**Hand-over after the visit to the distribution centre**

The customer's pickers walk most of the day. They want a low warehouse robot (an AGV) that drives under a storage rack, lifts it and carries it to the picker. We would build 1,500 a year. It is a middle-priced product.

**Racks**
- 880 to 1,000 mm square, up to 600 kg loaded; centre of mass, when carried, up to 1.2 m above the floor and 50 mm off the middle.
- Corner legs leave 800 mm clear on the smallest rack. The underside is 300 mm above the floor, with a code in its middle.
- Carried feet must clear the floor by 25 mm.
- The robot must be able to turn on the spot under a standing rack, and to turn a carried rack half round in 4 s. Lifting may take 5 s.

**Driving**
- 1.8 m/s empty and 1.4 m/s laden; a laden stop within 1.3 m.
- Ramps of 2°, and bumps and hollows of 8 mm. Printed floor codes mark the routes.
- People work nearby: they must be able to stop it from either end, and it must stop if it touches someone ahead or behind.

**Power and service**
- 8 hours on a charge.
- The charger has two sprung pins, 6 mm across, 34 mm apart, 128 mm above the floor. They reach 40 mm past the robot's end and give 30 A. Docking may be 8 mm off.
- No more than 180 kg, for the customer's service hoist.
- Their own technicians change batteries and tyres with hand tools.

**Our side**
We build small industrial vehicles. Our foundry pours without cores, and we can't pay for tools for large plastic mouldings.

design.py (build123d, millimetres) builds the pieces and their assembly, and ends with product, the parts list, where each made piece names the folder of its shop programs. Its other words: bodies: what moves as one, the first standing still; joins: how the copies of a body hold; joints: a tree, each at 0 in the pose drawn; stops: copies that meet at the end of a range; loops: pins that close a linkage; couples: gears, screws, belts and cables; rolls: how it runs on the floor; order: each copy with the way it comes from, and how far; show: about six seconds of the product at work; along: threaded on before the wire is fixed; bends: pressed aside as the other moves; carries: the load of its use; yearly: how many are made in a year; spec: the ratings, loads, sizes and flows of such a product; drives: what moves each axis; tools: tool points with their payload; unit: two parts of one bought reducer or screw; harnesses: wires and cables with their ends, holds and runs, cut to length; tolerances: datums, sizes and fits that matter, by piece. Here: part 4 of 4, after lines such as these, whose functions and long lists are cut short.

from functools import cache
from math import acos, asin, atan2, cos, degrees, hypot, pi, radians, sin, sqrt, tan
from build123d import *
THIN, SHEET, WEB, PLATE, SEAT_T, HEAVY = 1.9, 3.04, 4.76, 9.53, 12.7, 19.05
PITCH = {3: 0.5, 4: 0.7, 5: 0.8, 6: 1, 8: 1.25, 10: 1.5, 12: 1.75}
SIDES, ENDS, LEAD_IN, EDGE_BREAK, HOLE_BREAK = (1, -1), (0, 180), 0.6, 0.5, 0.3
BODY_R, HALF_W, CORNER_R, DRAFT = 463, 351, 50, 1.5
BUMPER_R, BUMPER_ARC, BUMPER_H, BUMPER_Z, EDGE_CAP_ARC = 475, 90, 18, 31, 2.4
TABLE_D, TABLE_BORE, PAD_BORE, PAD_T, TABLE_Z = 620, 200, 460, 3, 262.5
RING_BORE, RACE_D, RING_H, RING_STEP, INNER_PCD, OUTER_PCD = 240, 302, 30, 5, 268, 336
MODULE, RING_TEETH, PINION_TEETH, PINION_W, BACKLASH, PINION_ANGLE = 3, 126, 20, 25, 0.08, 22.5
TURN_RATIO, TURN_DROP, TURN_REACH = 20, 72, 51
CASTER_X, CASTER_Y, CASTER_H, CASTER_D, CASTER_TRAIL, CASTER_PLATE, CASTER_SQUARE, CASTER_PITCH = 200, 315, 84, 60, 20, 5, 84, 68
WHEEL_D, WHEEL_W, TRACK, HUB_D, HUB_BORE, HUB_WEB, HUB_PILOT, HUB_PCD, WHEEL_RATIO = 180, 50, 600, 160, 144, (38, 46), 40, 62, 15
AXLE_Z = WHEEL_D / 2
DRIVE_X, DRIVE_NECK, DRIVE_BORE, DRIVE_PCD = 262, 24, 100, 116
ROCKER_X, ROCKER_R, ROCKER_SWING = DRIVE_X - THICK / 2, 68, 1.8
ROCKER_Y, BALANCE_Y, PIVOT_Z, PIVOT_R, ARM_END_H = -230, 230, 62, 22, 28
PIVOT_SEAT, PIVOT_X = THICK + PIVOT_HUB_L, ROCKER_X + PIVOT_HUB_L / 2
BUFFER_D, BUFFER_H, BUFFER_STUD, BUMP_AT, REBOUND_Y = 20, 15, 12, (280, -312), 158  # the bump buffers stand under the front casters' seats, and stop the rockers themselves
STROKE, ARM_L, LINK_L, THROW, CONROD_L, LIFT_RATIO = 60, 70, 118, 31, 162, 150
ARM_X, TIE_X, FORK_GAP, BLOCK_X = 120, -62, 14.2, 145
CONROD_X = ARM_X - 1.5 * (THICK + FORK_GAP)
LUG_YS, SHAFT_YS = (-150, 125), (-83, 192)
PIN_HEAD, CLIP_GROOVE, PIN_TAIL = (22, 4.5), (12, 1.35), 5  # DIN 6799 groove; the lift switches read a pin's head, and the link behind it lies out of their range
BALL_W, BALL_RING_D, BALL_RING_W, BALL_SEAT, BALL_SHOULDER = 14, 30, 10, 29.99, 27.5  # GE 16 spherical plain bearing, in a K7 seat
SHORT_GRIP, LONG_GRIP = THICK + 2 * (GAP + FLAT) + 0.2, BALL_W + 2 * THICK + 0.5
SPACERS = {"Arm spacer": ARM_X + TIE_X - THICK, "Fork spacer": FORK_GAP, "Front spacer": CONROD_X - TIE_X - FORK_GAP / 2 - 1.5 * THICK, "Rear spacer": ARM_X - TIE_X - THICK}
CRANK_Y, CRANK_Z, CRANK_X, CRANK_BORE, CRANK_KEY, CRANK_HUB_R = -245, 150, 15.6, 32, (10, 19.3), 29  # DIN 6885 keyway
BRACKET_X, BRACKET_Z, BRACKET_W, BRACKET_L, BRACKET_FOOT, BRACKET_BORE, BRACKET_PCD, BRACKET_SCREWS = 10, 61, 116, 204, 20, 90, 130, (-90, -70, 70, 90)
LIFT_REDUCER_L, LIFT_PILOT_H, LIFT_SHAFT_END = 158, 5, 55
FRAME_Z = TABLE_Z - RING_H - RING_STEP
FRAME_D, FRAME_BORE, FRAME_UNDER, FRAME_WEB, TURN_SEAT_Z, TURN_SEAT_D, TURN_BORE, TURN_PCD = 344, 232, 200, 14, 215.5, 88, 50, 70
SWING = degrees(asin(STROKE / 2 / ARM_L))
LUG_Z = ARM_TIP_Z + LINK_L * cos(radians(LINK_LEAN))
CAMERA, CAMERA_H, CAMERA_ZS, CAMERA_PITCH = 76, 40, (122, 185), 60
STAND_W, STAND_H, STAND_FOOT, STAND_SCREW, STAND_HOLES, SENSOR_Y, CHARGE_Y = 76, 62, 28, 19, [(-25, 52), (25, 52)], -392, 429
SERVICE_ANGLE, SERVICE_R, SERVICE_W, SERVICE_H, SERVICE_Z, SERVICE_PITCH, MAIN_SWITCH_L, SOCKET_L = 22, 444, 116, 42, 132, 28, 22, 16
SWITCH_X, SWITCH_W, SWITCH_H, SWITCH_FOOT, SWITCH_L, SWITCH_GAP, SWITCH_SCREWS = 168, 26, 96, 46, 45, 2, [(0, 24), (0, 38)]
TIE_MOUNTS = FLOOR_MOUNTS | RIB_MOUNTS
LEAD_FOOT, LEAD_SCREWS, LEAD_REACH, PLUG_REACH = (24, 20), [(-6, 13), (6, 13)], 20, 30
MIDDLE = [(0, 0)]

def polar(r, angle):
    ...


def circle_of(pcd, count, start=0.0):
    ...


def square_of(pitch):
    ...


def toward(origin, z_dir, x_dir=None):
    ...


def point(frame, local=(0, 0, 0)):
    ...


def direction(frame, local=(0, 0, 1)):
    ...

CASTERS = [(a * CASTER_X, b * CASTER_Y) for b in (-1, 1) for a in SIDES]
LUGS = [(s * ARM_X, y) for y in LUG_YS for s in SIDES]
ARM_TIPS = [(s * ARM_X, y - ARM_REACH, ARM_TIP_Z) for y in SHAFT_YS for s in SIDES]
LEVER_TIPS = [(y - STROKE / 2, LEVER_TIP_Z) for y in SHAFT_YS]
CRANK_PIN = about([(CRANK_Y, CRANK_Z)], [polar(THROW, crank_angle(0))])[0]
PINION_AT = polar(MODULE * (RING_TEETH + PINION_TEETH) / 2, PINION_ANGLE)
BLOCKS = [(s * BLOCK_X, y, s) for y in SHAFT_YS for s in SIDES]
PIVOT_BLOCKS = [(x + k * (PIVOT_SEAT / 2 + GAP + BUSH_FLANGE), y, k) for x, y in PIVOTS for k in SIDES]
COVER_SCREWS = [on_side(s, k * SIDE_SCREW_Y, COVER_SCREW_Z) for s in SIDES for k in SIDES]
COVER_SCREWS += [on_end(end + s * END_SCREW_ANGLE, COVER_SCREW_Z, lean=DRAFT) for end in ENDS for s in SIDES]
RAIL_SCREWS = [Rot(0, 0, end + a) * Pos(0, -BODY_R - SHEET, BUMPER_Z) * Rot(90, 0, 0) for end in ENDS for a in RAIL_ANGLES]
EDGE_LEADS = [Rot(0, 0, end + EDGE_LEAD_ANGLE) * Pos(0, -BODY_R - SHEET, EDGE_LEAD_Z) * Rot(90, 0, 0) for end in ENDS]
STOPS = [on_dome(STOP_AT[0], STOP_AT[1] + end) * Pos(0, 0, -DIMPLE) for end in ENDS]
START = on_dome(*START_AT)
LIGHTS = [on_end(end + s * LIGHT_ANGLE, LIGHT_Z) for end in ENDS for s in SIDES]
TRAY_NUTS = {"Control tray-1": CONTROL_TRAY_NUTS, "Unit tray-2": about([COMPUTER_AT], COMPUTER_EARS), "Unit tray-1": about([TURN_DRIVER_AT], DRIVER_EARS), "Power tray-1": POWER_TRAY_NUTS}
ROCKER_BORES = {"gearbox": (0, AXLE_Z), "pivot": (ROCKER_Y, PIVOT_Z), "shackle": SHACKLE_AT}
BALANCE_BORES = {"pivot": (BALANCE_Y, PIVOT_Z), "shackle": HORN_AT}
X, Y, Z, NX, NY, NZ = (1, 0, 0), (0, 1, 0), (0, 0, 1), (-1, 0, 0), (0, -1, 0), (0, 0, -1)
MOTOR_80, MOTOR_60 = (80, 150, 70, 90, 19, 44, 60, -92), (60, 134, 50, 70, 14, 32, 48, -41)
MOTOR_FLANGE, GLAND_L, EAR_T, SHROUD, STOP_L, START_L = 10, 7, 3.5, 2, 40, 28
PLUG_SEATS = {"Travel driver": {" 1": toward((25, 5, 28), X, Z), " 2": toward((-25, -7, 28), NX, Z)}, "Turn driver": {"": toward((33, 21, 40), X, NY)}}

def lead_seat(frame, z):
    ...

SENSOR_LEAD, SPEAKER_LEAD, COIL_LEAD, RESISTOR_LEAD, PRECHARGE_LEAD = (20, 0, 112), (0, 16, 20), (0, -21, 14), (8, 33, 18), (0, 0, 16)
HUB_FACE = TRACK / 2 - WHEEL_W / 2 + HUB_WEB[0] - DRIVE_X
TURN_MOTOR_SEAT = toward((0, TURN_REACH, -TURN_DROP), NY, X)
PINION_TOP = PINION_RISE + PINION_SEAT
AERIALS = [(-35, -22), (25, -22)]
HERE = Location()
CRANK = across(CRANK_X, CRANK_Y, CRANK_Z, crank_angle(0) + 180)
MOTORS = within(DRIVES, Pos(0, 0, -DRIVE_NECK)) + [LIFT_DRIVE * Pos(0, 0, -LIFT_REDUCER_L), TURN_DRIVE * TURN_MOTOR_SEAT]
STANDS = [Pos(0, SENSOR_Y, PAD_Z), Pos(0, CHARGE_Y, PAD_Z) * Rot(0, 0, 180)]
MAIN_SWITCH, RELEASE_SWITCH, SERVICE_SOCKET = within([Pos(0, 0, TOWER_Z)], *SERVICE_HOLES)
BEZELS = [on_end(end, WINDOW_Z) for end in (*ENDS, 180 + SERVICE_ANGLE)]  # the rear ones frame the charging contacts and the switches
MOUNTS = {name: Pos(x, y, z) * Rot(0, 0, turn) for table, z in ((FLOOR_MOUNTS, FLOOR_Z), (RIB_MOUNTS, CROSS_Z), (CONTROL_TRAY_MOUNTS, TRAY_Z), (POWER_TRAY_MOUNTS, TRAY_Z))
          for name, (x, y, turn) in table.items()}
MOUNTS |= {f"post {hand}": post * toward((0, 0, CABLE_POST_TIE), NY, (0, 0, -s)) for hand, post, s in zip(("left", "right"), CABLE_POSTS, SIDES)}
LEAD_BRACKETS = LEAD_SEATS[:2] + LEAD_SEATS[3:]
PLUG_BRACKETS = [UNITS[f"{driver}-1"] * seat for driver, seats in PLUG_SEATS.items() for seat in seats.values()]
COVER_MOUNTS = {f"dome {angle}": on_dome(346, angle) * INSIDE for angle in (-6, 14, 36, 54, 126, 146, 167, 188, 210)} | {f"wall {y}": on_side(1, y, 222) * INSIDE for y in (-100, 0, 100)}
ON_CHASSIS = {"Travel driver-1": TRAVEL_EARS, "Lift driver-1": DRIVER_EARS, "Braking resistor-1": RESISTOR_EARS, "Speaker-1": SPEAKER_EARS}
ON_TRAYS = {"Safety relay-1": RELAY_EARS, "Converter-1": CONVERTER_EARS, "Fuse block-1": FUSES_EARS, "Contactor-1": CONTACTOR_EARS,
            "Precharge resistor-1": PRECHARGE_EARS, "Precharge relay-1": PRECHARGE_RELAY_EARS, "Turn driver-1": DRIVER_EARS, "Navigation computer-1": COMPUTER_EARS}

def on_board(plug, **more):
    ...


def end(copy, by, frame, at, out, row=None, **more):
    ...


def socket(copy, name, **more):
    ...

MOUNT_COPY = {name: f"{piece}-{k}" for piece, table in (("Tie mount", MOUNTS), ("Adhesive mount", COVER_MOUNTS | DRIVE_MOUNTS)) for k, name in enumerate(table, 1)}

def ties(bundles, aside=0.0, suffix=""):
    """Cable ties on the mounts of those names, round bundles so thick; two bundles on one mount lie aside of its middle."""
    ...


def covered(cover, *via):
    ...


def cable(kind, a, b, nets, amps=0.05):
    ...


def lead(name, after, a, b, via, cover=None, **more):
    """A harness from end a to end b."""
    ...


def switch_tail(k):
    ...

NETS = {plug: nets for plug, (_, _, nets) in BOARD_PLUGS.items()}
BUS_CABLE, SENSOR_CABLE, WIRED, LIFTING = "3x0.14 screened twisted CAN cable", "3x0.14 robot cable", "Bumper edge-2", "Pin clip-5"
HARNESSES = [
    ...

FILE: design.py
    lead("Turntable zero", LIFTING, switch_tail(3), socket("Turn driver-1", "home"), [45, "motor", 160, [198, 315, 208]], cables=[cable(SENSOR_CABLE, "a", "b", ["HOME 24V", "HOME 0V", "HOME"])],
         holds=ties({"motor": 4})),
    lead("Lift down", WIRED, switch_tail(1), on_board("lift down", keyed="colour"), [155, [206, -166, 82], [200, -190, 134], [199, -208, 149]], cables=[cable(SENSOR_CABLE, "a", "b", NETS["lift down"])]),
    lead("Lift up", WIRED, switch_tail(2), on_board("lift up", keyed="colour"), [130, [220, -166, 132], [230, -204, 152]], cables=[cable(SENSOR_CABLE, "a", "b", NETS["lift up"])]),
    {"name": "Nose", "after": WIRED,
     "ends": {"link": on_board("link"), "obstacle": on_board("obstacle"), "computer": socket("Navigation computer-1", "link"), "sensor": end("Obstacle sensor-1", "lead", STANDS[0], SENSOR_LEAD, Y)},
     "holds": ties({"tray front": 8}),
     "runs": [["computer", 255, [0, -338, 126], "tray front"], ["sensor", 145, [44, -336, 132], "tray front"],
              ["tray front", 135, [140, -322, 144], [156, -312, 172], "link"], ["tray front", 130, [150, -320, 138], [180, -310, 162], "obstacle"]],
     "cables": [cable("4x0.25 twisted pair cable", "link", "computer", NETS["link"], 0.85), cable("4x0.14 cable", "obstacle", "sensor", NETS["obstacle"], 0.12)]},
    lead("Relay control", WIRED, on_board("relay"), socket("Safety relay-1", "control", keyed="coding pin"), [130, [200, -324, 186]], "sleeve",
         wires=[[net, f"a.{k}", f"b.{k}", f"AWG22 {colour}", 0.35] for k, (net, colour) in enumerate(zip(NETS["relay"], ("red", "black", "yellow", "orange", "white")), 1)]),
    {"name": "Cameras", "after": WIRED,
     "ends": {**{f"camera {k}": socket(f"Camera-{k}", "net", keyed="colour") for k in (1, 2)}, **{f"port {k}": socket("Navigation computer-1", f"camera {k}", keyed="colour") for k in (1, 2)}},
     "holds": ties({"bracket": 8}),
     "runs": [["camera 1", 250, [-12, -140, 134], [-18, -190, 186], [0, -215, 218], "bracket"], ["camera 2", 225, [-8, -140, 168], [-12, -190, 188], [2, -214, 218], "bracket"],
              ["bracket", 205, [-4, -282, 218], [-48, -304, 176], [-80, -312, 144], "port 1"], ["bracket", 225, [4, -296, 220], [-34, -322, 184], [-70, -332, 148], "port 2"]],
     "cables": [{"kind": "Cat6 slim patch cable", "d": 4, "from": f"camera {k}", "to": f"port {k}", "amps": 0.1} for k in (1, 2)]},
    {"name": "Cover", "after": f"Adhesive mount-{len(COVER_MOUNTS)}",
     "ends": {"lights": on_board("lights", after="@cover"), "start": on_board("start", after="@cover"), "relay": socket("Safety relay-1", "stops", after="@cover"),
              **{f"light {k}": {"board": f"Light board-{k}", "ref": "J1"} for k in range(1, 5)},
              **{f"stop {k}": end(f"Stop button body-{k}", "solder", STOPS[k - 1], (0, 0, -STOP_L), NZ, X, pitch=4) for k in (1, 2)},
              "button": end("Start button-1", "solder", START, (0, 0, -START_L), NZ, X, pitch=3)},
     "holds": ties({"dome -6": 3, "dome 14": 3, "dome 36": 7, "dome 54": 5, "wall -100": 5, "wall 0": 5, "wall 100": 5, "dome 126": 5, "dome 146": 4, "dome 167": 4, "dome 188": 4, "dome 210": 4}),
     "runs": [["lights", 185, [268, -250, 200], "dome 36"], ["start", 175, [262, -270, 200], "dome 36"], ["relay", 160, [166, -330, 200], [168, -304, 240], "dome 36"],
              ["button", 115, [200, -300, 205], [178, -296, 232], "dome 36"], ["stop 1", 145, [140, -325, 192], [156, -308, 236], "dome 36"],
              ["light 1", 140, [246, -280, 214], "dome 36"], ["dome 36", 160, "dome 14", 125, "dome -6", 165, [-110, -356, 214], "light 2"],
              covered("braid", "dome 36", 115, "dome 54", 130, "wall -100", 105, "wall 0", 105, "wall 100", 130, "dome 126", 125, "dome 146", 130, "dome 167", 130, "dome 188", 140, "dome 210"),
              ["dome 146", 175, [140, 340, 218], "light 4"], ["dome 210", 165, [-200, 290, 214], [-160, 330, 186], "stop 2"], ["dome 210", 160, [-236, 284, 214], "light 3"]],
     "wires": [*[wire for k in range(1, 5) for wire in (["+24V", f"lights.{k}", f"light {k}.1", "AWG24 red", 0.04],
                                                        [f"{NETS['lights'][3 + k]}>LIGHT", f"lights.{4 + k}", f"light {k}.2", "AWG24 blue", 0.04])],
               *[[net, f"start.{k}", f"button.{k}", "AWG24 white", 0.01] for k, net in enumerate(NETS["start"], 1)],
               *[[f"STOP {channel}{k}", a, b, "AWG24 yellow", 0.03] for channel, pin in (("A", 1), ("B", 3)) for k, (a, b) in enumerate((
                   (f"relay.{pin}", f"stop 1.{pin}"), (f"stop 1.{pin + 1}", f"stop 2.{pin}"), (f"stop 2.{pin + 1}", f"relay.{pin + 1}")), 1)]]},
]

# The product

def named(piece, first, last=None):
    """Copies 1 to first of a piece, or first to last."""
    return [f"{piece}-{k}" for k in (range(first, last + 1) if last else range(1, first + 1))]


def made(material, finish, *names, **more):
    return {name: {"folder": name.lower().replace(" ", "_"), "material": material, "finish": finish, **more} for name in names}


def unit(what, finish, grams, threads=None, **more):
    """The pieces of one bought unit, with their masses and their threads."""
    return {name: {"bought": what, "finish": finish, "grams": g, **more, **({"threads": threads[name]} if name in (threads or {}) else {})} for name, g in grams.items()}


def tapped(d, z0, z1, points=MIDDLE, frame=HERE, pitch=None, male=False):
    return [{"male": male, "d": d, "pitch": pitch or PITCH[d], "from": point(frame, (*p, z0)), "to": point(frame, (*p, z1))} for p in points]


def put(what, way=Z, travel=60, **more):
    return {"put": [what] if isinstance(what, str) else what, "from": list(way), "travel": travel, **more}


def group(name, first, steps, way=Z, travel=60):
    """Builds a group aside on its first piece, and then fits it."""
    return [{"group": name, "steps": [{"put": [first]}, *steps]}, put("@" + name, way, travel)]


def bushed(holder, bush, press_from, way, travel):
    return group(holder.lower(), holder, [put(bush, press_from, 25)], way, travel)


def block_steps(k):
    side, block = (BLOCKS + PIVOT_BLOCKS)[k - 1][2], (named("Bearing block", 4) + named("Pivot block", 8))[k - 1]
    return bushed(block, f"Flanged bush-{k}", (-side, 0, 0), (side, 0, 0), 70)


def arm_steps(k, out):
    """What goes on a rocker (1, 2) or a balance lever (3, 4)."""
    return [put(f"Caster seat-{k}"), put(f"Pivot hub-{k}", out), put(f"Pin bush-{12 + k}", out), put(f"Rocker pivot-{k}", out, 80), *block_steps(3 + 2 * k), *block_steps(4 + 2 * k)]


def relief_steps(k):
    """The leads' bracket goes on a motor (1 to 3) or a driver (4 to 6)."""
    way = direction((LEAD_BRACKETS + PLUG_BRACKETS)[k - 1])
    return [put((named("Lead bracket", 3) + named("Plug bracket", 3))[k - 1], way, 20), put(named("Relief screw", 2 * k - 1, 2 * k), way, 30)]


def drive_steps(k, s):
    out, inward = (s, 0, 0), (-s, 0, 0)
    return group(f"drive unit {k}", f"Rocker-{k}", [
        *arm_steps(k, out), *group(f"balance lever {k}", f"Balance lever-{k}", arm_steps(k + 2, out), Y),
        put(f"Shackle-{2 * k - 1}", X), put(f"Shackle-{2 * k}", NX), put([f"Link pin-{j + k}" for j in (10, 12)], out), put([f"Pin clip-{j + k}" for j in (10, 12)], Z, 30),
        put([f"Hub gearbox {part}-{k}" for part in ("case", "input", "output")], out), put(named("Gearbox screw", 8 * k - 7, 8 * k), inward),
        put([f"Motor stator-{k}", f"Motor rotor-{k}"], inward), put(named("Motor screw", 4 * k - 3, 4 * k), inward, 170), *relief_steps(k),
    ], Z, 250)


def wheel_steps(k, s):
    out = (s, 0, 0)
    return [*group(f"wheel {k}", f"Wheel hub-{k}", [{"put": [f"Tyre-{k}"], "in_place": "poured"}], out, 90), put(named("Wheel screw", 8 * k - 7, 8 * k), out)]


def shaft_steps(k, row):
    """The right arm goes against its circlip; spacers, levers and the left arm follow in a row, and the second circlip shuts it before the hubs are clamped."""
    above, arms = (0, *polar(1, SWING + 90)), ((2 * k - 1, X), (2 * k, NX))
    steps = [put(f"Shaft circlip-{2 * k}", NX), *bushed(f"Lift arm-{2 * k}", f"Pin bush-{2 * k}", X, X, 300), put(f"Arm spacer-{k}", X, 300)]
    for lever, tube in row:
        steps += [*bushed(f"Drive lever-{lever}", f"Pin bush-{4 + lever}", X, X, 250), put(tube, X, 250)]
    steps += [*bushed(f"Lift arm-{2 * k - 1}", f"Pin bush-{2 * k - 1}", X, X, 70), put(f"Shaft circlip-{2 * k - 1}", X),
              put([f"Clamp screw-{4 + lever}" for lever, _ in row], [-v for v in above], 35)]
    for arm, way in arms:
        steps += [put(f"Clamp screw-{arm}", above, 35), put(named("Lift link", 2 * arm - 1, 2 * arm), NY), put(f"Link pin-{arm}", way), put(f"Pin clip-{arm}", Z, 30), *block_steps(arm)]
    return group(f"lift shaft {k}", f"Lift shaft-{k}", steps, Z, 250)


def tray_steps(tray):
    """Nuts and standoffs are pressed into a tray on the bench."""
    standoffs = [put(named("Standoff", 6), NZ)] * (tray == "Control tray-1")
    return group(tray.lower(), tray, [*standoffs, put([nut for nut, holder in NUT_TRAY.items() if holder == tray], NZ)], Z, 120)


def panel_steps(k, way):
    """An end panel tucks its tongues behind the shell's sides, and comes off alone by its two screws."""
    more = [put("Sensor window-1", NY), put(named("Light pipe", 2), NY)] if k == 1 else radial(["Bezel-3"], BEZELS[2:], -1)
    return group(f"end panel {k}", PANELS[k - 1], [put(f"Splice plate-{k}", NX), put(f"Splice plate-{k + 2}", X), *radial([f"Bezel-{k}"], [BEZELS[k - 1]], -1), *more], way, 260)


def radial(names, frames, sense=1, travel=30):
    return [put(name, direction(frame, (0, 0, sense)), travel) for name, frame in zip(names, frames)]


def hinge(name, on, at, axis=X, **more):
    return {"name": name, "type": "hinge", "on": on, "moves": name, "at": list(at), "axis": list(axis), **more}


HANDS, PANELS = (("left", 1, 1), ("right", 2, -1)), ("End panel-1", "Tail panel-1")
NUT_TRAY = {f"Tray nut-{k}": tray for k, tray in enumerate((tray for tray, nuts in TRAY_NUTS.items() for _ in nuts), 1)}
PLUG_THREADS = {driver: [thread for seat in seats.values() for thread in tapped(4, 0, -8, LEAD_SCREWS, seat)] for driver, seats in PLUG_SEATS.items()}
SCREWS = {"ISO4762 M3x30": ["Bowl screw"], "ISO4762 M5x12": ["Camera screw", "Foot screw"], "ISO4762 M5x14": ["End screw"], "ISO4762 M5x16": ["Strap screw"],
          "ISO4762 M5x20": ["Motor screw", "Wheel screw"], "ISO4762 M6x25": ["Clamp screw"],
          "ISO4762 M8x8": ["Zero flag screw"], "ISO4762 M8x16": ["Caster screw"], "ISO4762 M8x25": ["Gearbox screw"], "ISO4762 M8x30": ["Block screw", "Lift reducer screw"],
          "ISO4762 M8x35": ["Ring screw"], "ISO4762 M8x60": ["Pivot screw"], "ISO4762 M10x35": ["Bracket screw", "Post screw"],
          "ISO7380 M3x8": ["Board screw"], "ISO7380 M4x8": ["Post mount screw", "Relief screw"],
          "ISO7380 M4x12": ["Rail screw", "Unit screw", "Tray unit screw", "Tray mount screw", "Tie mount screw", "Guard screw"],
          "ISO7380 M5x20": ["Cover screw", "Turn reducer screw"], "ISO7380 M6x16": ["Pinion screw"], "ISO10642 M5x16": ["Tray screw", "Sill screw"], "ISO10642 M8x25": ["Cap screw"],
          "ISO4026 M6x10": ["Set screw"], "TAPPING 2.9x9.5": ["Light screw"], "ISO4032 M6": ["Contact nut"], "ISO4035 M8x1": ["Switch nut"],
          "DIN6799 12": ["Pin clip"], "ISO2338 8x20": ["Block dowel", "Ring dowel", "Battery dowel"], "STANDOFF M3x12": ["Standoff"], "CLINCH M4": ["Tray nut"]}
# Screws next to plastics have a nylon patch, since thread lock cracks them
PATCHED = ["Cover screw", "Bowl screw", "Board screw", "End screw", "Unit screw", "Tray unit screw", "Tray mount screw", "Post mount screw", "Tie mount screw", "Guard screw", "Relief screw"]


def locked(name, size):
    return f"{size} with {'nylon patch' if name in PATCHED else 'thread lock'}" if name.endswith("screw") and size.startswith("ISO") else size


product = {
    "name": "Shelf-lifting warehouse robot (AGV), 600 kg",
    "yearly": 1500,
    "pieces": {
        **made("aluminium A356", "#c6c6ca paint", "Chassis"),
        **made("aluminium A356", "aluminium", "Lift frame", "Wheel hub"),
        **made("ABS", "#ecebee paint", "Shell"),
        **made("ABS", "#62636d paint", "End panel", "Tail panel"),
        **made("ABS", "dark grey plastic", "Lap strip", "Splice plate"),
        **made("ABS", "black plastic", "Bezel", "Camera bowl", "Gear guard"),
        **made("PC", "#4f9dff plastic", "Light lens"),
        **made("acrylic", "#0b0a1c plastic", "Sensor window"),
        **made("acrylic", "clear", "Camera window"),
        **made("aluminium 5052-H32", "black paint", "Bumper rail"),
        **made("aluminium 6061-T6", "#3c3a41 paint", "Turntable plate"),
        **made("aluminium 6061-T6", "#c6c6ca paint", "Sill"),
        **made("rubber NBR", "black rubber", "Top pad"),
        **made("TPU", "#3a3632 plastic", "Tyre"),
        **made("structural steel S355", "zinc steel", "Rocker", "Balance lever", "Caster seat", "Shackle", "Bearing block", "Lift arm", "Drive lever", "Lift link", "Tie bar",
               "Connecting rod", "Pivot hub", "End bracket"),
        **made("ductile iron", "dark grey paint", "Reducer bracket"),
        **made("aluminium 6061-T6", "aluminium", "Pivot block", *SPACERS),
        **made("aluminium 5052-H32", "aluminium", "Control tray", "Power tray", "Unit tray"),
        **made("steel C45", "blackened steel", "Lift shaft", "Post cap"),
        **made("steel C45", "chrome", "Guide post"),
        **made("alloy steel 42CrMo4", "blackened steel", "Link pin", "Rod pin", "Rocker pivot", "Pinion", "Crank"),
        **made("mild steel S235", "zinc steel", "Camera mast", "Switch bracket", "Battery strap", "Cable post", "Lead bracket", "Plug bracket"),
        **made("acetal (POM)", "black plastic", "Charge block", "Window ring"),
        **made("brass C360", "nickel", "Charge contact"),
        **made("FR4", "green plastic", "Control board"),
        **made("FR4", "white plastic", "Light board"),
        **{name: {"bought": locked(name, size)} for size, names in SCREWS.items() for name in names},
        "Turntable screw": {"bought": "ISO10642 M8x25 with thread lock", "finish": "blackened steel"},
        **unit("brushless servo motor 80 frame, 48 V 750 W, 2.39 N m, 3200 rpm, with multi-turn absolute encoder and 2.5 N m spring brake 24 V", "black paint", {"Motor stator": 2700, "Motor rotor": 850},
               {"Motor stator": tapped(4, 0, -8, LEAD_SCREWS, lead_seat(MOTOR_80[0], MOTOR_80[7]))}),
        **unit("brushless servo motor 60 frame, 48 V 400 W, 1.27 N m, 3000 rpm, with multi-turn absolute encoder and 2 N m spring brake 24 V", "black paint",
               {"Turn motor stator": 1500, "Turn motor rotor": 380}, {"Turn motor stator": tapped(4, 0, -8, LEAD_SCREWS, lead_seat(MOTOR_60[0], MOTOR_60[7]))}),
        **unit("planetary hub gearbox 15:1, 70 N m, with two wheel bearings and lip seal", "steel", {"Hub gearbox case": 2500, "Hub gearbox output": 1500, "Hub gearbox input": 80},
               {"Hub gearbox case": tapped(8, 0, 10, circle_of(DRIVE_PCD, 8, 22.5)) + tapped(5, -DRIVE_NECK, 13 - DRIVE_NECK, circle_of(MOTOR_80[3], 4, 45)),
                "Hub gearbox output": tapped(5, HUB_FACE, HUB_FACE - 15, circle_of(HUB_PCD, 8))}),
        **unit("planetary reducer 115 frame, three stages, 150:1, 330 N m, sealed", "steel", {"Lift reducer case": 5400, "Lift reducer output": 4300, "Lift reducer input": 80},
               {"Lift reducer case": tapped(5, -LIFT_REDUCER_L, 13 - LIFT_REDUCER_L, circle_of(MOTOR_80[3], 4, 45))}),
        **unit("right-angle planetary reducer 60 frame, 20:1, 45 N m, sealed", "steel", {"Turn reducer case": 1350, "Turn reducer output": 750, "Turn reducer input": 60},
               {"Turn reducer case": tapped(5, 0, -11, circle_of(TURN_PCD, 4, 45)) + tapped(5, 0, 13, circle_of(MOTOR_60[3], 4, 45), TURN_MOTOR_SEAT),
                "Turn reducer output": tapped(6, PINION_TOP - 0.5, PINION_TOP - 17)}),
        **unit("four-point slewing ring bearing 240 x 384 x 35, sealed, hardened outer gear module 3, 126 teeth", "steel", {"Slewing inner ring": 5900, "Slewing gear ring": 9200},
               {"Slewing gear ring": tapped(8, RING_H, RING_H - 20, circle_of(OUTER_PCD, 8))}, material="alloy steel 42CrMo4"),
        **unit("PTFE-lined spherical plain bearing GE16, 16 x 30 x 14", "blackened steel", {"Spherical bearing outer ring": 20, "Spherical bearing inner ring": 25}),
        **unit("double-row angular contact ball bearing 3210-2RS, 50 x 90 x 30.2", "steel", {"Crank bearing outer ring": 380, "Crank bearing inner ring": 300}),
        **unit("circlip DIN 471 30 x 1.5", "blackened steel", {"Shaft circlip": 3.3}, material="spring steel", flexible=True),
        **unit("circlip DIN 471 50 x 2", "blackened steel", {"Crank circlip": 10}, material="spring steel", flexible=True),

        **unit("twin-wheel swivel castor, 60 x 22 polyurethane wheels, 84 high, 300 kg", "zinc steel", {"Caster plate": 460, "Caster fork": 480, "Caster wheels": 540}),
        **unit("PTFE-lined wrapped bush 16 x 18 x 15", "bronze", {"Pin bush": 6}, material="phosphor bronze"),
        **unit("PTFE-lined flanged bush 20 x 23 x 16.5", "bronze", {"Flanged bush": 16}, material="phosphor bronze"),
        **unit("PTFE-lined wrapped bush 25 x 28 x 20", "bronze", {"Guide bush": 19}, material="phosphor bronze"),
        **unit("rubber-metal buffer 20 x 15 with M6 stud, 70 Shore A", "black rubber", {"Suspension buffer": 11}, {"Suspension buffer": tapped(6, 0, -BUFFER_STUD, male=True)}),
        **unit("rubber-metal spring 25 x 20 with M6 stud, 40 Shore A, 60 N/mm", "black rubber", {"Suspension spring": 20}, {"Suspension spring": tapped(6, 0, -BUFFER_STUD, male=True)}, material="rubber NR"),
        **unit("self-adhesive rubber washer 16 x 5.5 x 3", "black rubber", {"Cover washer": 0.6}, material="rubber EPDM"),
        **unit("rubber buffer ring 36 x 24 x 5", "black rubber", {"Lift buffer": 3}, material="rubber NBR"),
        **unit("rubber sleeve grommet 6.3 x 4.2 x 23", "black rubber", {"Edge grommet": 0.5}, material="rubber EPDM"),
        **unit("large washer ISO 7094, 6.6 x 22 x 2", "zinc steel", {"Pinion washer": 5}),
        **unit("lithium-ion battery 50.4 V 39 Ah, with BMS protection, thermistor, contactor, 50 A fuse, switched charge port and 5 A fused auxiliary output", "#2b3f66 paint", {"Battery": 16000}),
        **unit("two-channel servo driver 48 V, 2 x 20 A, 50 A peak, CANopen, with two-channel STO, quick-stop input, 24 V logic and brake supplies, brake outputs and forced-release input", "dark grey paint",
               {"Travel driver": 900}, PLUG_THREADS),
        **unit("servo driver 48 V 20 A, 50 A peak, CANopen, with two-channel STO, quick-stop input, 24 V logic and brake supplies, brake output and chopper", "dark grey paint", {"Lift driver": 400}),
        **unit("servo driver 48 V 12 A, 30 A peak, CANopen, with two-channel STO, quick-stop input, 24 V logic and brake supplies, brake output and home input", "dark grey paint",
               {"Turn driver": 340}, PLUG_THREADS),
        **unit("fanless navigation computer 24 V 20 W with two PoE camera ports and 2.4 / 5 GHz WLAN", "aluminium", {"Navigation computer": 500},
               {"Navigation computer": tapped(6.35, 40, 47, AERIALS, pitch=0.706, male=True)}),
        **unit("dual-band WLAN antenna, SMA", "black plastic", {"Aerial": 10}, {"Aerial": tapped(6.35, 0, 8, pitch=0.706)}),
        **unit("two-channel safety relay 24 V for stop buttons and safety edges, one instant and four 2 s off-delayed safety contacts 6 A, monitored reset and feedback loop", "yellow plastic", {"Safety relay": 220}),
        **unit("DC-DC converter 36-72 V to 24 V 150 W, two outputs fused at 4 A", "aluminium", {"Converter": 350}),
        **unit("fuse block 80 V with minus bar and blade fuses 40 A, 20 A, 15 A, 2 A", "black plastic", {"Fuse block": 200}),
        **unit("DC contactor 80 V 100 A with mirror contact, coil 24 V with suppressor", "black plastic", {"Contactor": 220}),
        **unit("aluminium-housed resistor 100 Ohm 25 W, with leads", "aluminium", {"Precharge resistor": 25}),
        **unit("precharge relay 24 V, contact 80 V DC 2 A, with bus sensing, 3 s time-out and contactor output", "black plastic", {"Precharge relay": 45}),
        **unit("aluminium-housed braking resistor 5 Ohm 100 W, with leads", "aluminium", {"Braking resistor": 170}),
        **unit("rotary switch 16 mm, two latched positions, 60 V DC 1 A", "red plastic", {"Main switch": 12}, {"Main switch": tapped(16, 0, -MAIN_SWITCH_L, pitch=1, male=True)}),
        **unit("rotary switch 16 mm, two poles, three latched positions, 30 V DC 3 A", "black plastic", {"Release switch": 14}, {"Release switch": tapped(16, 0, -MAIN_SWITCH_L, pitch=1, male=True)}),
        **unit("panel socket GX16, two pins, 5 A", "nickel", {"Service socket": 9}, {"Service socket": tapped(16, 0, -SOCKET_L, pitch=1, male=True)}),
        **unit("thin panel nut M16 x 1", "nickel", {"Main switch nut": 3}, {"Main switch nut": tapped(16, 0, 4, pitch=1)}),
        **unit("panel light pipe 3.8 x 31 with domed head", "clear", {"Light pipe": 0.5}, material="PC"),
        **unit("code-reading camera with lens and ring light, PoE 4 W", "black paint", {"Camera": 320},
               {"Camera": tapped(3, CAMERA_H / 2, CAMERA_H / 2 - 8, square_of(CAMERA_PITCH))
                + tapped(5, 0, 10, [(s * CAMERA_PITCH / 2, 0) for s in SIDES], toward((0, -CAMERA / 2, 0), Y, X))}),
        **unit("infrared obstacle sensor 24 V, range 3 m", "black plastic", {"Obstacle sensor": 400},
               {"Obstacle sensor": tapped(5, 0, 12, STAND_HOLES, Rot(90, 0, 0))}),
        **unit("warning speaker with tone generator 24 V 2 W", "black plastic", {"Speaker": 90}),
        **unit("inductive proximity switch M8 x 45, 24 V PNP, range 4 mm", "nickel", {"Proximity switch": 20}, {"Proximity switch": tapped(8, 0, SWITCH_L, pitch=1, male=True)}),
        **unit("emergency stop button 22 mm, two NC contacts", "#3c3030 plastic", {"Stop button body": 35}, {"Stop button body": tapped(22, 0, -STOP_L, pitch=1, male=True)}),
        **unit("emergency stop button 22 mm, two NC contacts", "#c8283c plastic", {"Stop button head": 10}),
        **unit("panel nut M22 x 1", "black plastic", {"Stop button nut": 3}, {"Stop button nut": tapped(22, 0, 5, pitch=1)}),
        **unit("stainless push button 16 mm, 24 V, two NO contacts", "stainless steel", {"Start button": 18}, {"Start button": tapped(16, 0, -START_L, pitch=1, male=True)}),
        **unit("panel nut M16 x 1", "nickel", {"Start button nut": 3}, {"Start button nut": tapped(16, 0, 4, pitch=1)}),
        **unit("rubber safety edge switch 18 x 9 x 735 with end caps, self-adhesive, 8.2 kOhm", "black rubber", {"Bumper edge": 110}, material="rubber EPDM"),
        **unit("self-adhesive EPDM foam strip 100 x 25 x 10", "black rubber", {"Strap pad": 4}, material="foam"),
        **unit("screw-down cable tie mount", "white plastic", {"Tie mount": 2}, material="PA6"),
        **unit("self-adhesive cable tie mount 13 x 13", "white plastic", {"Adhesive mount": 1}, material="PA6"),
    },
    "bodies": {
        "chassis": ["Chassis-1"],
        **{f"{hand} rocker": [f"{piece}-{k}" for piece in ("Rocker", "Pivot hub", "Rocker pivot", "Caster seat", "Caster plate", "Hub gearbox case", "Motor stator", "Lead bracket")]
           + [f"Pin bush-{12 + k}"] + named("Relief screw", 2 * k - 1, 2 * k)
           + named("Caster screw", 4 * k - 3, 4 * k) + named("Gearbox screw", 8 * k - 7, 8 * k) + named("Motor screw", 4 * k - 3, 4 * k) for hand, k, _ in HANDS},
        **{f"{hand} balance lever": [f"Balance lever-{k}", f"Pin bush-{14 + k}"] + [f"{piece}-{k + 2}" for piece in ("Pivot hub", "Rocker pivot", "Caster seat", "Caster plate")]
           + named("Caster screw", 4 * k + 5, 4 * k + 8) for hand, k, _ in HANDS},
        **{f"{hand} shackles": named("Shackle", 2 * k - 1, 2 * k) + [f"{piece}-{j + k}" for piece in ("Link pin", "Pin clip") for j in (10, 12)] for hand, k, _ in HANDS},
        **{f"{hand} wheel": [f"Wheel hub-{k}", f"Tyre-{k}", f"Hub gearbox output-{k}"] + named("Wheel screw", 8 * k - 7, 8 * k) for hand, k, _ in HANDS},
        **{f"{hand} rotor": [f"Motor rotor-{k}", f"Hub gearbox input-{k}"] for hand, k, _ in HANDS},
        **{f"caster swivel {k}": [f"Caster fork-{k}"] for k in range(1, 5)},
        **{f"caster wheel {k}": [f"Caster wheels-{k}"] for k in range(1, 5)},
        "lift": ["Lift frame-1", "Slewing inner ring-1", "Turn reducer case-1", "Turn motor stator-1", "Proximity switch-3", "Switch nut-3", MOUNT_COPY["motor"]] + named("Guide bush", 2)
        + named("Pin bush", 9, 12) + named("Ring dowel", 2) + named("Ring screw", 8) + named("Turn reducer screw", 4) + named("Motor screw", 13, 16)
        + ["Gear guard-1", "Lead bracket-3"] + named("Guard screw", 4) + named("Relief screw", 5, 6),
        # The rod pin and the link pins float in their eyes between head and clip; each is listed with its outer eyes
        "lift crank": ["Crank-1", "Lift reducer output-1", "Set screw-1", "Crank bearing inner ring-1", "Crank circlip-1", "Pin clip-15", "Spherical bearing inner ring-1"],
        "lift rotor": ["Motor rotor-3", "Lift reducer input-1"],
        "connecting rod": ["Connecting rod-1"] + named("Spherical bearing outer ring", 2),
        "front shaft": ["Lift shaft-1", "Lift arm-1", "Lift arm-2", "Drive lever-1", "Drive lever-3", "Drive lever-4", "Rod pin-1", "Pin clip-16", "Spherical bearing inner ring-2"]
        + [f"{piece}-{k}" for piece in ("Clamp screw", "Pin bush") for k in (1, 2, 5, 7, 8)] + ["Arm spacer-1", "Front spacer-1"] + named("Fork spacer", 2) + named("Shaft circlip", 2),
        "rear shaft": ["Lift shaft-2", "Lift arm-3", "Lift arm-4", "Drive lever-2", "Arm spacer-2", "Rear spacer-1"] + named("Shaft circlip", 3, 4)
        + [f"{piece}-{k}" for piece in ("Clamp screw", "Pin bush") for k in (3, 4, 6)],
        "tie bars": named("Tie bar", 2) + named("Link pin", 9, 10) + named("Pin clip", 9, 10),
        **{f"lift link {k}": named("Lift link", 2 * k - 1, 2 * k) + [f"{piece}-{j}" for piece in ("Link pin", "Pin clip") for j in (k, k + 4)] for k in range(1, 5)},
        "turntable": ["Turntable plate-1", "Top pad-1", "Slewing gear ring-1", "Zero flag screw-1"] + named("Turntable screw", 8),
        "pinion": ["Pinion-1", "Pinion washer-1", "Pinion screw-1", "Turn reducer output-1"],
        "turn rotor": ["Turn motor rotor-1", "Turn reducer input-1"],
    },
    "joins": [
        *[[f"Pin bush-{k + 1}", holder, "press"] for k, holder in enumerate(named("Lift arm", 4) + named("Drive lever", 4) + ["Lift frame-1"] * 4 + named("Rocker", 2) + named("Balance lever", 2))],
        *[[f"Flanged bush-{k}", block, "press"] for k, block in enumerate(named("Bearing block", 4) + named("Pivot block", 8), 1)],
        *[[f"{piece}-{k}", arm, "weld"] for k, arm in enumerate(named("Rocker", 2) + named("Balance lever", 2), 1) for piece in ("Pivot hub", "Caster seat")],
        *[[f"Rocker pivot-{k}", f"Pivot hub-{k}", "press"] for k in range(1, 5)],
        *[[ring, "Crank-1", "press"] for ring in ("Crank bearing inner ring-1", "Spherical bearing inner ring-1")],
        *[[copy, "Sensor window-1", "glue"] for copy in named("Light pipe", 2)],
        *[[hub, f"Lift shaft-{k}", "clamp"] for hub, k in zip(named("Lift arm", 4) + named("Drive lever", 4), (1, 1, 2, 2, 1, 2, 1, 1))],
        *[[copy, "Lift frame-1", "press"] for copy in named("Guide bush", 2) + named("Ring dowel", 2)],
        *[[copy, "Connecting rod-1", "press"] for copy in named("Spherical bearing outer ring", 2)],
        *[[copy, "Control tray-1", "press"] for copy in named("Standoff", 6)],
        *[[copy, tray, "press"] for copy, tray in NUT_TRAY.items()],
        *[[f"{a}-{k}", f"{b}-{k}", how] for k in (1, 2) for a, b, how in (
            ("Tyre", "Wheel hub", "overmould"), ("Edge grommet", "Bumper rail", "press"), ("Bumper edge", "Bumper rail", "glue"))],
        *[[f"Bezel-{k}", PANELS[k > 1], "glue"] for k in (1, 2, 3)],
        *[[copy, "Shell-1", "glue"] for copy in named("Lap strip", 2) + named("Light lens", 4) + named("Adhesive mount", len(COVER_MOUNTS))],
        *[[f"Splice plate-{k + 1}", PANELS[k % 2], "glue"] for k in range(4)],
        *[[copy, "Chassis-1", "glue"] for copy in named("Cover washer", 8)],
        [MOUNT_COPY["bracket"], "Reducer bracket-1", "glue"], [MOUNT_COPY["motor"], "Turn motor stator-1", "glue"],
        ["Sensor window-1", "Bezel-1", "glue"], ["Top pad-1", "Turntable plate-1", "glue"], ["Strap pad-1", "Battery strap-1", "glue"],
        *[[copy, "Chassis-1", "press"] for copy in named("Block dowel", 12) + named("Battery dowel", 2) + named("Edge grommet", 2)],
        *[[f"Lift buffer-{k + 1}", f"Guide post-{k % 2 + 1}", "press"] for k in range(4)],
    ],
    "joints": [
        *[joint for hand, _, s in HANDS for joint in (
            hinge(f"{hand} rocker", "chassis", (s * PIVOT_X, ROCKER_Y, PIVOT_Z), range=[-ROCKER_SWING, ROCKER_SWING], holds_by="load"),  # the floor, under the wheel and both casters
            hinge(f"{hand} balance lever", "chassis", (s * PIVOT_X, BALANCE_Y, PIVOT_Z)),
            hinge(f"{hand} shackles", f"{hand} rocker", (s * ROCKER_X, *ROCKER_BORES["shackle"])),
            hinge(f"{hand} wheel", f"{hand} rocker", (s * TRACK / 2, 0, AXLE_Z)),
            hinge(f"{hand} rotor", f"{hand} rocker", (s * (DRIVE_X - DRIVE_NECK), 0, AXLE_Z)))],
        {"name": "lift", "type": "slide", "on": "chassis", "moves": "lift", "at": [0, 0, FRAME_Z], "axis": list(Z), "range": [0, STROKE]},
        hinge("lift crank", "chassis", (CRANK_X, CRANK_Y, CRANK_Z), NX),
        hinge("lift rotor", "chassis", (BRACKET_X - LIFT_REDUCER_L, CRANK_Y, CRANK_Z), NX),
        hinge("connecting rod", "lift crank", (CONROD_X, *CRANK_PIN)),
        hinge("front shaft", "chassis", (0, SHAFT_YS[0], AXLE_Z)),
        hinge("rear shaft", "chassis", (0, SHAFT_YS[1], AXLE_Z)),
        hinge("tie bars", "front shaft", (TIE_X, *LEVER_TIPS[0])),
        *[hinge(f"lift link {k + 1}", ("front shaft", "rear shaft")[k // 2], tip) for k, tip in enumerate(ARM_TIPS)],
        hinge("turntable", "lift", (0, 0, TABLE_Z), Z),
        hinge("pinion", "lift", (*PINION_AT, TURN_SEAT_Z), Z),
        hinge("turn rotor", "lift", point(MOTORS[3]), Y),
        *[joint for k, ((x, y), arm) in enumerate(zip(CASTERS, [f"{hand} {arm}" for arm in ("rocker", "balance lever") for hand, _, _ in HANDS]), 1) for joint in (
            hinge(f"caster swivel {k}", arm, (x, y, CASTER_H - 15), Z), hinge(f"caster wheel {k}", f"caster swivel {k}", (x, y + CASTER_TRAIL, CASTER_D / 2)))],
    ],
    "loops": [
        *[{"between": [f"lift link {k}", "lift"], "at": [*lug, LUG_Z], "axis": list(X)} for k, lug in enumerate(LUGS, 1)],
        *[{"between": [f"{hand} shackles", f"{hand} balance lever"], "at": [s * ROCKER_X, *BALANCE_BORES["shackle"]], "axis": list(X)} for hand, _, s in HANDS],
        {"between": ["tie bars", "rear shaft"], "at": [TIE_X, *LEVER_TIPS[1]], "axis": list(X)},
        {"between": ["connecting rod", "front shaft"], "at": [CONROD_X, *LEVER_TIPS[0]], "axis": list(X)},
    ],
    "couples": [
        *[{"follows": f"{hand} rotor", "drive": f"{hand} wheel", "ratio": WHEEL_RATIO, "between": [f"Hub gearbox input-{k}", f"Hub gearbox output-{k}"], "unit": True} for hand, k, _ in HANDS],
        {"follows": "lift rotor", "drive": "lift crank", "ratio": LIFT_RATIO, "between": ["Lift reducer input-1", "Lift reducer output-1"], "unit": True},
        {"follows": "pinion", "drive": "turntable", "ratio": -RING_TEETH / PINION_TEETH, "between": ["Pinion-1", "Slewing gear ring-1"]},
        {"follows": "turn rotor", "drive": "pinion", "ratio": TURN_RATIO, "between": ["Turn reducer input-1", "Turn reducer output-1"], "unit": True},
    ],
    "stops": [
        {"joint": "lift", "at": 0, "between": ["Lift frame-1", "Lift buffer-1"]}, {"joint": "lift", "at": STROKE, "between": ["Lift frame-1", "Lift buffer-3"]},
        *[{"joint": f"{hand} rocker", "at": -ROCKER_SWING, "between": [f"Balance lever-{k}", f"Suspension buffer-{k}"]} for hand, k, _ in HANDS],
        *[{"joint": f"{hand} rocker", "at": ROCKER_SWING, "between": [f"Caster seat-{k}", f"Suspension buffer-{k + 2}"]} for hand, k, _ in HANDS],
    ],
    "bends": [[f"Suspension spring-{k}", f"Balance lever-{k}"] for k in (1, 2)],
    "tolerances": {"Connecting rod": {"features": [{"at": [x, 0, SEAT_T / 2], "d": BALL_SEAT, "size": [-0.005, 0.016]} for x in (0, CONROD_L)]}},
    "drives": [
        # 2 m/s empty and 1.6 m/s laden; laden, each tyre bears 1050 N, and a quick stop takes 1.1 m
        *[{"joint": f"{hand} wheel", "by": [f"Motor stator-{k}", f"Motor rotor-{k}"], "rated": 33, "peak": 70, "speed": 1275, "brake": True} for hand, k, _ in HANDS],
        # 2.39 N m x 150 on a crank of 31 at mid-stroke, less a fifth for the reducer and the pins; the reducer's 330 N m limits the peak
        {"joint": "lift", "by": ["Motor stator-3", "Motor rotor-3"], "rated": 9200, "peak": 10000, "speed": 20, "brake": True},
        {"joint": "turntable", "by": ["Turn motor stator-1", "Turn motor rotor-1"], "rated": 140, "peak": 280, "speed": 140, "brake": True},
    ],
    "tools": [{"on": "Top pad-1", "at": [0, 0, TABLE_Z + PLATE + PAD_T], "payload_kg": 600}],
    "carries": [{"on": ["Top pad-1"], "newtons": 5890}],
    "rolls": {"along": list(NY), "wheels": [[f"{hand} wheel", f"Tyre-{k}"] for hand, k, _ in HANDS] + [[f"caster wheel {k}", f"Caster wheels-{k}"] for k in range(1, 5)]},
    "harnesses": HARNESSES,
    "order": [
        {"put": ["Chassis-1"]},
        put(named("Guide post", 2), Z, 80), put(named("Post screw", 2), NZ), put(named("Lift buffer", 2), Z, 150), put(named("Suspension buffer", 4) + named("Suspension spring", 2)),
        put(named("Block dowel", 12) + named("Battery dowel", 2)), *radial(named("Cover washer", 8), COVER_SCREWS),
        put(named("Tie mount", len(TIE_MOUNTS)), Z, 100), put(named("Tie mount screw", len(TIE_MOUNTS)), Z, 100),
        *group("travel driver", "Travel driver-1", [*relief_steps(4), *relief_steps(5)], Z, 100), put(list(ON_CHASSIS)[1:], Z, 100), put(named("Unit screw", 12), Z, 110),
        *group("cameras", "Camera mast-1", [put(named("Camera", 2), Y), put(named("Camera screw", 4), NY)], Z, 120),
        *group("obstacle sensor", "End bracket-1", [put("Obstacle sensor-1", NY), put(named("End screw", 2), Y)], Z, 120),
        *group("charging port", "Charge block-1", [put(named("Charge contact", 2), Y), put(named("Contact nut", 2), NY), put(named("Contact nut", 3, 4), NY),
                                                   put("End bracket-2", NY), put(named("End screw", 3, 4), NY)], Z, 120),
        *group("lift switches", "Switch bracket-1", [put(named("Proximity switch", 2), X), put(named("Switch nut", 2), X)], Z, 120),
        put(named("Cable post", 2)), put(named("Foot screw", 12), Z, 25),
        *[step for _, k, s in HANDS for step in drive_steps(k, s)], put(named("Pivot screw", 16), Z, 100),
        *[put([f"Caster {part}-{k}" for part in ("plate", "fork", "wheels")], NZ, 100) for k in range(1, 5)], put(named("Caster screw", 16), NZ, 110),
        *shaft_steps(1, [(1, "Front spacer-1"), (3, "Fork spacer-1"), (4, "Fork spacer-2")]), *shaft_steps(2, [(2, "Rear spacer-1")]), put(named("Block screw", 8), Z, 100),
        put(named("Tie bar", 2), Z, 100), put(named("Link pin", 9, 10), NX, 36), put(named("Pin clip", 9, 10), Z, 30),
        *group("lift drive", "Reducer bracket-1", [
            put([f"Crank bearing {ring} ring-1" for ring in ("outer", "inner")], NX), put("Crank-1", X), put("Crank circlip-1", NX),
            *group("connecting rod", "Connecting rod-1", [put([f"Spherical bearing {ring} ring-{k}" for ring in ("outer", "inner")], X) for k in (1, 2)], X), put("Pin clip-15", Z, 30),
            put([f"Lift reducer {part}-1" for part in ("case", "input", "output")], NX), put(named("Lift reducer screw", 4), NX, 170),
            put(["Motor stator-3", "Motor rotor-3"], NX), put(named("Motor screw", 9, 12), NX, 170),
            put("Set screw-1", direction(CRANK, X), 20)], Z, 180),
        put(named("Bracket screw", 4), Z, 200), put(MOUNT_COPY["bracket"]), put("Rod pin-1", X, 55), put("Pin clip-16", Z, 60),
        *[step for tray in TRAY_NUTS for step in tray_steps(tray)], put(named("Tray screw", 14)),
        put(["Main switch-1", "Release switch-1", "Service socket-1"], direction(MAIN_SWITCH), 30), put(named("Main switch nut", 3), direction(MAIN_SWITCH, NZ), 25),
        put(list(ON_TRAYS), Z, 120), put(named("Tray unit screw", 16)), *relief_steps(6),
        put(named("Tie mount", len(TIE_MOUNTS) + 1, len(MOUNTS) - 2)), put(named("Tray mount screw", 5)),
        put([MOUNT_COPY[f"post {hand}"] for hand, _, _ in HANDS], Y, 20), put(named("Post mount screw", 2), Y, 20),
        put("Control board-1"), put(named("Board screw", 6)), put(named("Aerial", 2)),
        put("Battery-1", Z, 200),
        *group("strap", "Battery strap-1", [put("Strap pad-1", NZ)], Z, 130), put(named("Strap screw", 2)),
        put("Bumper rail-1", NY), put("Bumper rail-2", Y), *radial(named("Rail screw", 10), RAIL_SCREWS), *radial(named("Edge grommet", 2), EDGE_LEADS),
        put("Bumper edge-1", NY), put("Bumper edge-2", Y),
        *group("lift frame", "Lift frame-1", [
            put(["Pin bush-9", "Pin bush-11"], NX, 20), put(["Pin bush-10", "Pin bush-12"], X, 20), put(named("Guide bush", 2), NZ), put(named("Ring dowel", 2)),
            put([f"Turn reducer {part}-1" for part in ("case", "input", "output")], NZ), put(named("Turn reducer screw", 4)),
            put(["Turn motor stator-1", "Turn motor rotor-1"], Y), put(named("Motor screw", 13, 16), Y, 120), *relief_steps(3), put("Gear guard-1"), put(named("Guard screw", 4)),
            put(["Slewing inner ring-1", "Slewing gear ring-1"]), put(named("Ring screw", 8)), put("Pinion-1"), put("Pinion washer-1"), put("Pinion screw-1"),
            put("Proximity switch-3"), put("Switch nut-3"), put(MOUNT_COPY["motor"], Y)], Z, 200),
        put(named("Lift buffer", 3, 4)), put(named("Post cap", 2)), put(named("Cap screw", 2)),
        *[{"put": [f"Link pin-{k}"], "path": [[(SHORT_GRIP + PIN_TAIL + 0.1) * x / ARM_X, 0, 0], [0, 85 if y > 0 else -40, 0], [0, 0, 100]]} for k, (x, y) in enumerate(LUGS, 5)],
        put(named("Pin clip", 5, 6), NY, 25), put(named("Pin clip", 7, 8), Y, 25),
        *[step for _, k, s in HANDS for step in wheel_steps(k, s)], put(named("Sill", 2), NZ), put(named("Sill screw", 4), NZ),
        put("Camera bowl-1", Z, 80), put("Window ring-1"), put("Camera window-1"), put(named("Bowl screw", 4)),
        *group("turntable", "Turntable plate-1", [put("Zero flag screw-1", NZ), put("Top pad-1")]), put(named("Turntable screw", 8)),
        *group("cover", "Shell-1", [
            put("Lap strip-1", Y), put("Lap strip-2", NY),
            *radial(named("Light lens", 4), LIGHTS, -1), *radial(named("Light board", 4), LIGHTS, -1),
            *radial([named("Light screw", 2 * k - 1, 2 * k) for k in range(1, 5)], LIGHTS, -1),
            *radial([[f"Stop button body-{k}", f"Stop button head-{k}"] for k in (1, 2)] + ["Start button-1"], STOPS + [START], 1, 60),
            *radial(named("Stop button nut", 2) + ["Start button nut-1"], STOPS + [START], -1, 50),
            *radial(named("Adhesive mount", len(COVER_MOUNTS)), COVER_MOUNTS.values())], Z, 300),
        *panel_steps(1, NY), *panel_steps(2, Y), *radial(named("Cover screw", 8), COVER_SCREWS),
    ],
    "show": [
        {"light": True, "seconds": 0.3}, {"move": {"roll": 500}, "seconds": 1.4}, {"move": {"lift": STROKE}, "seconds": 1.5},
        {"move": {"turntable": 180}, "seconds": 2}, {"move": {"roll": 0}, "seconds": 1.4}, {"move": {"lift": 0}, "seconds": 1.2},
    ],
    "spec": {"size": [2 * HALF_W, 2 * BUMPER_R, 275], "grams": 144000, "volts": 50.4, "watts": 240, "run_hours": 8, "celsius": [-10, 45]},
}
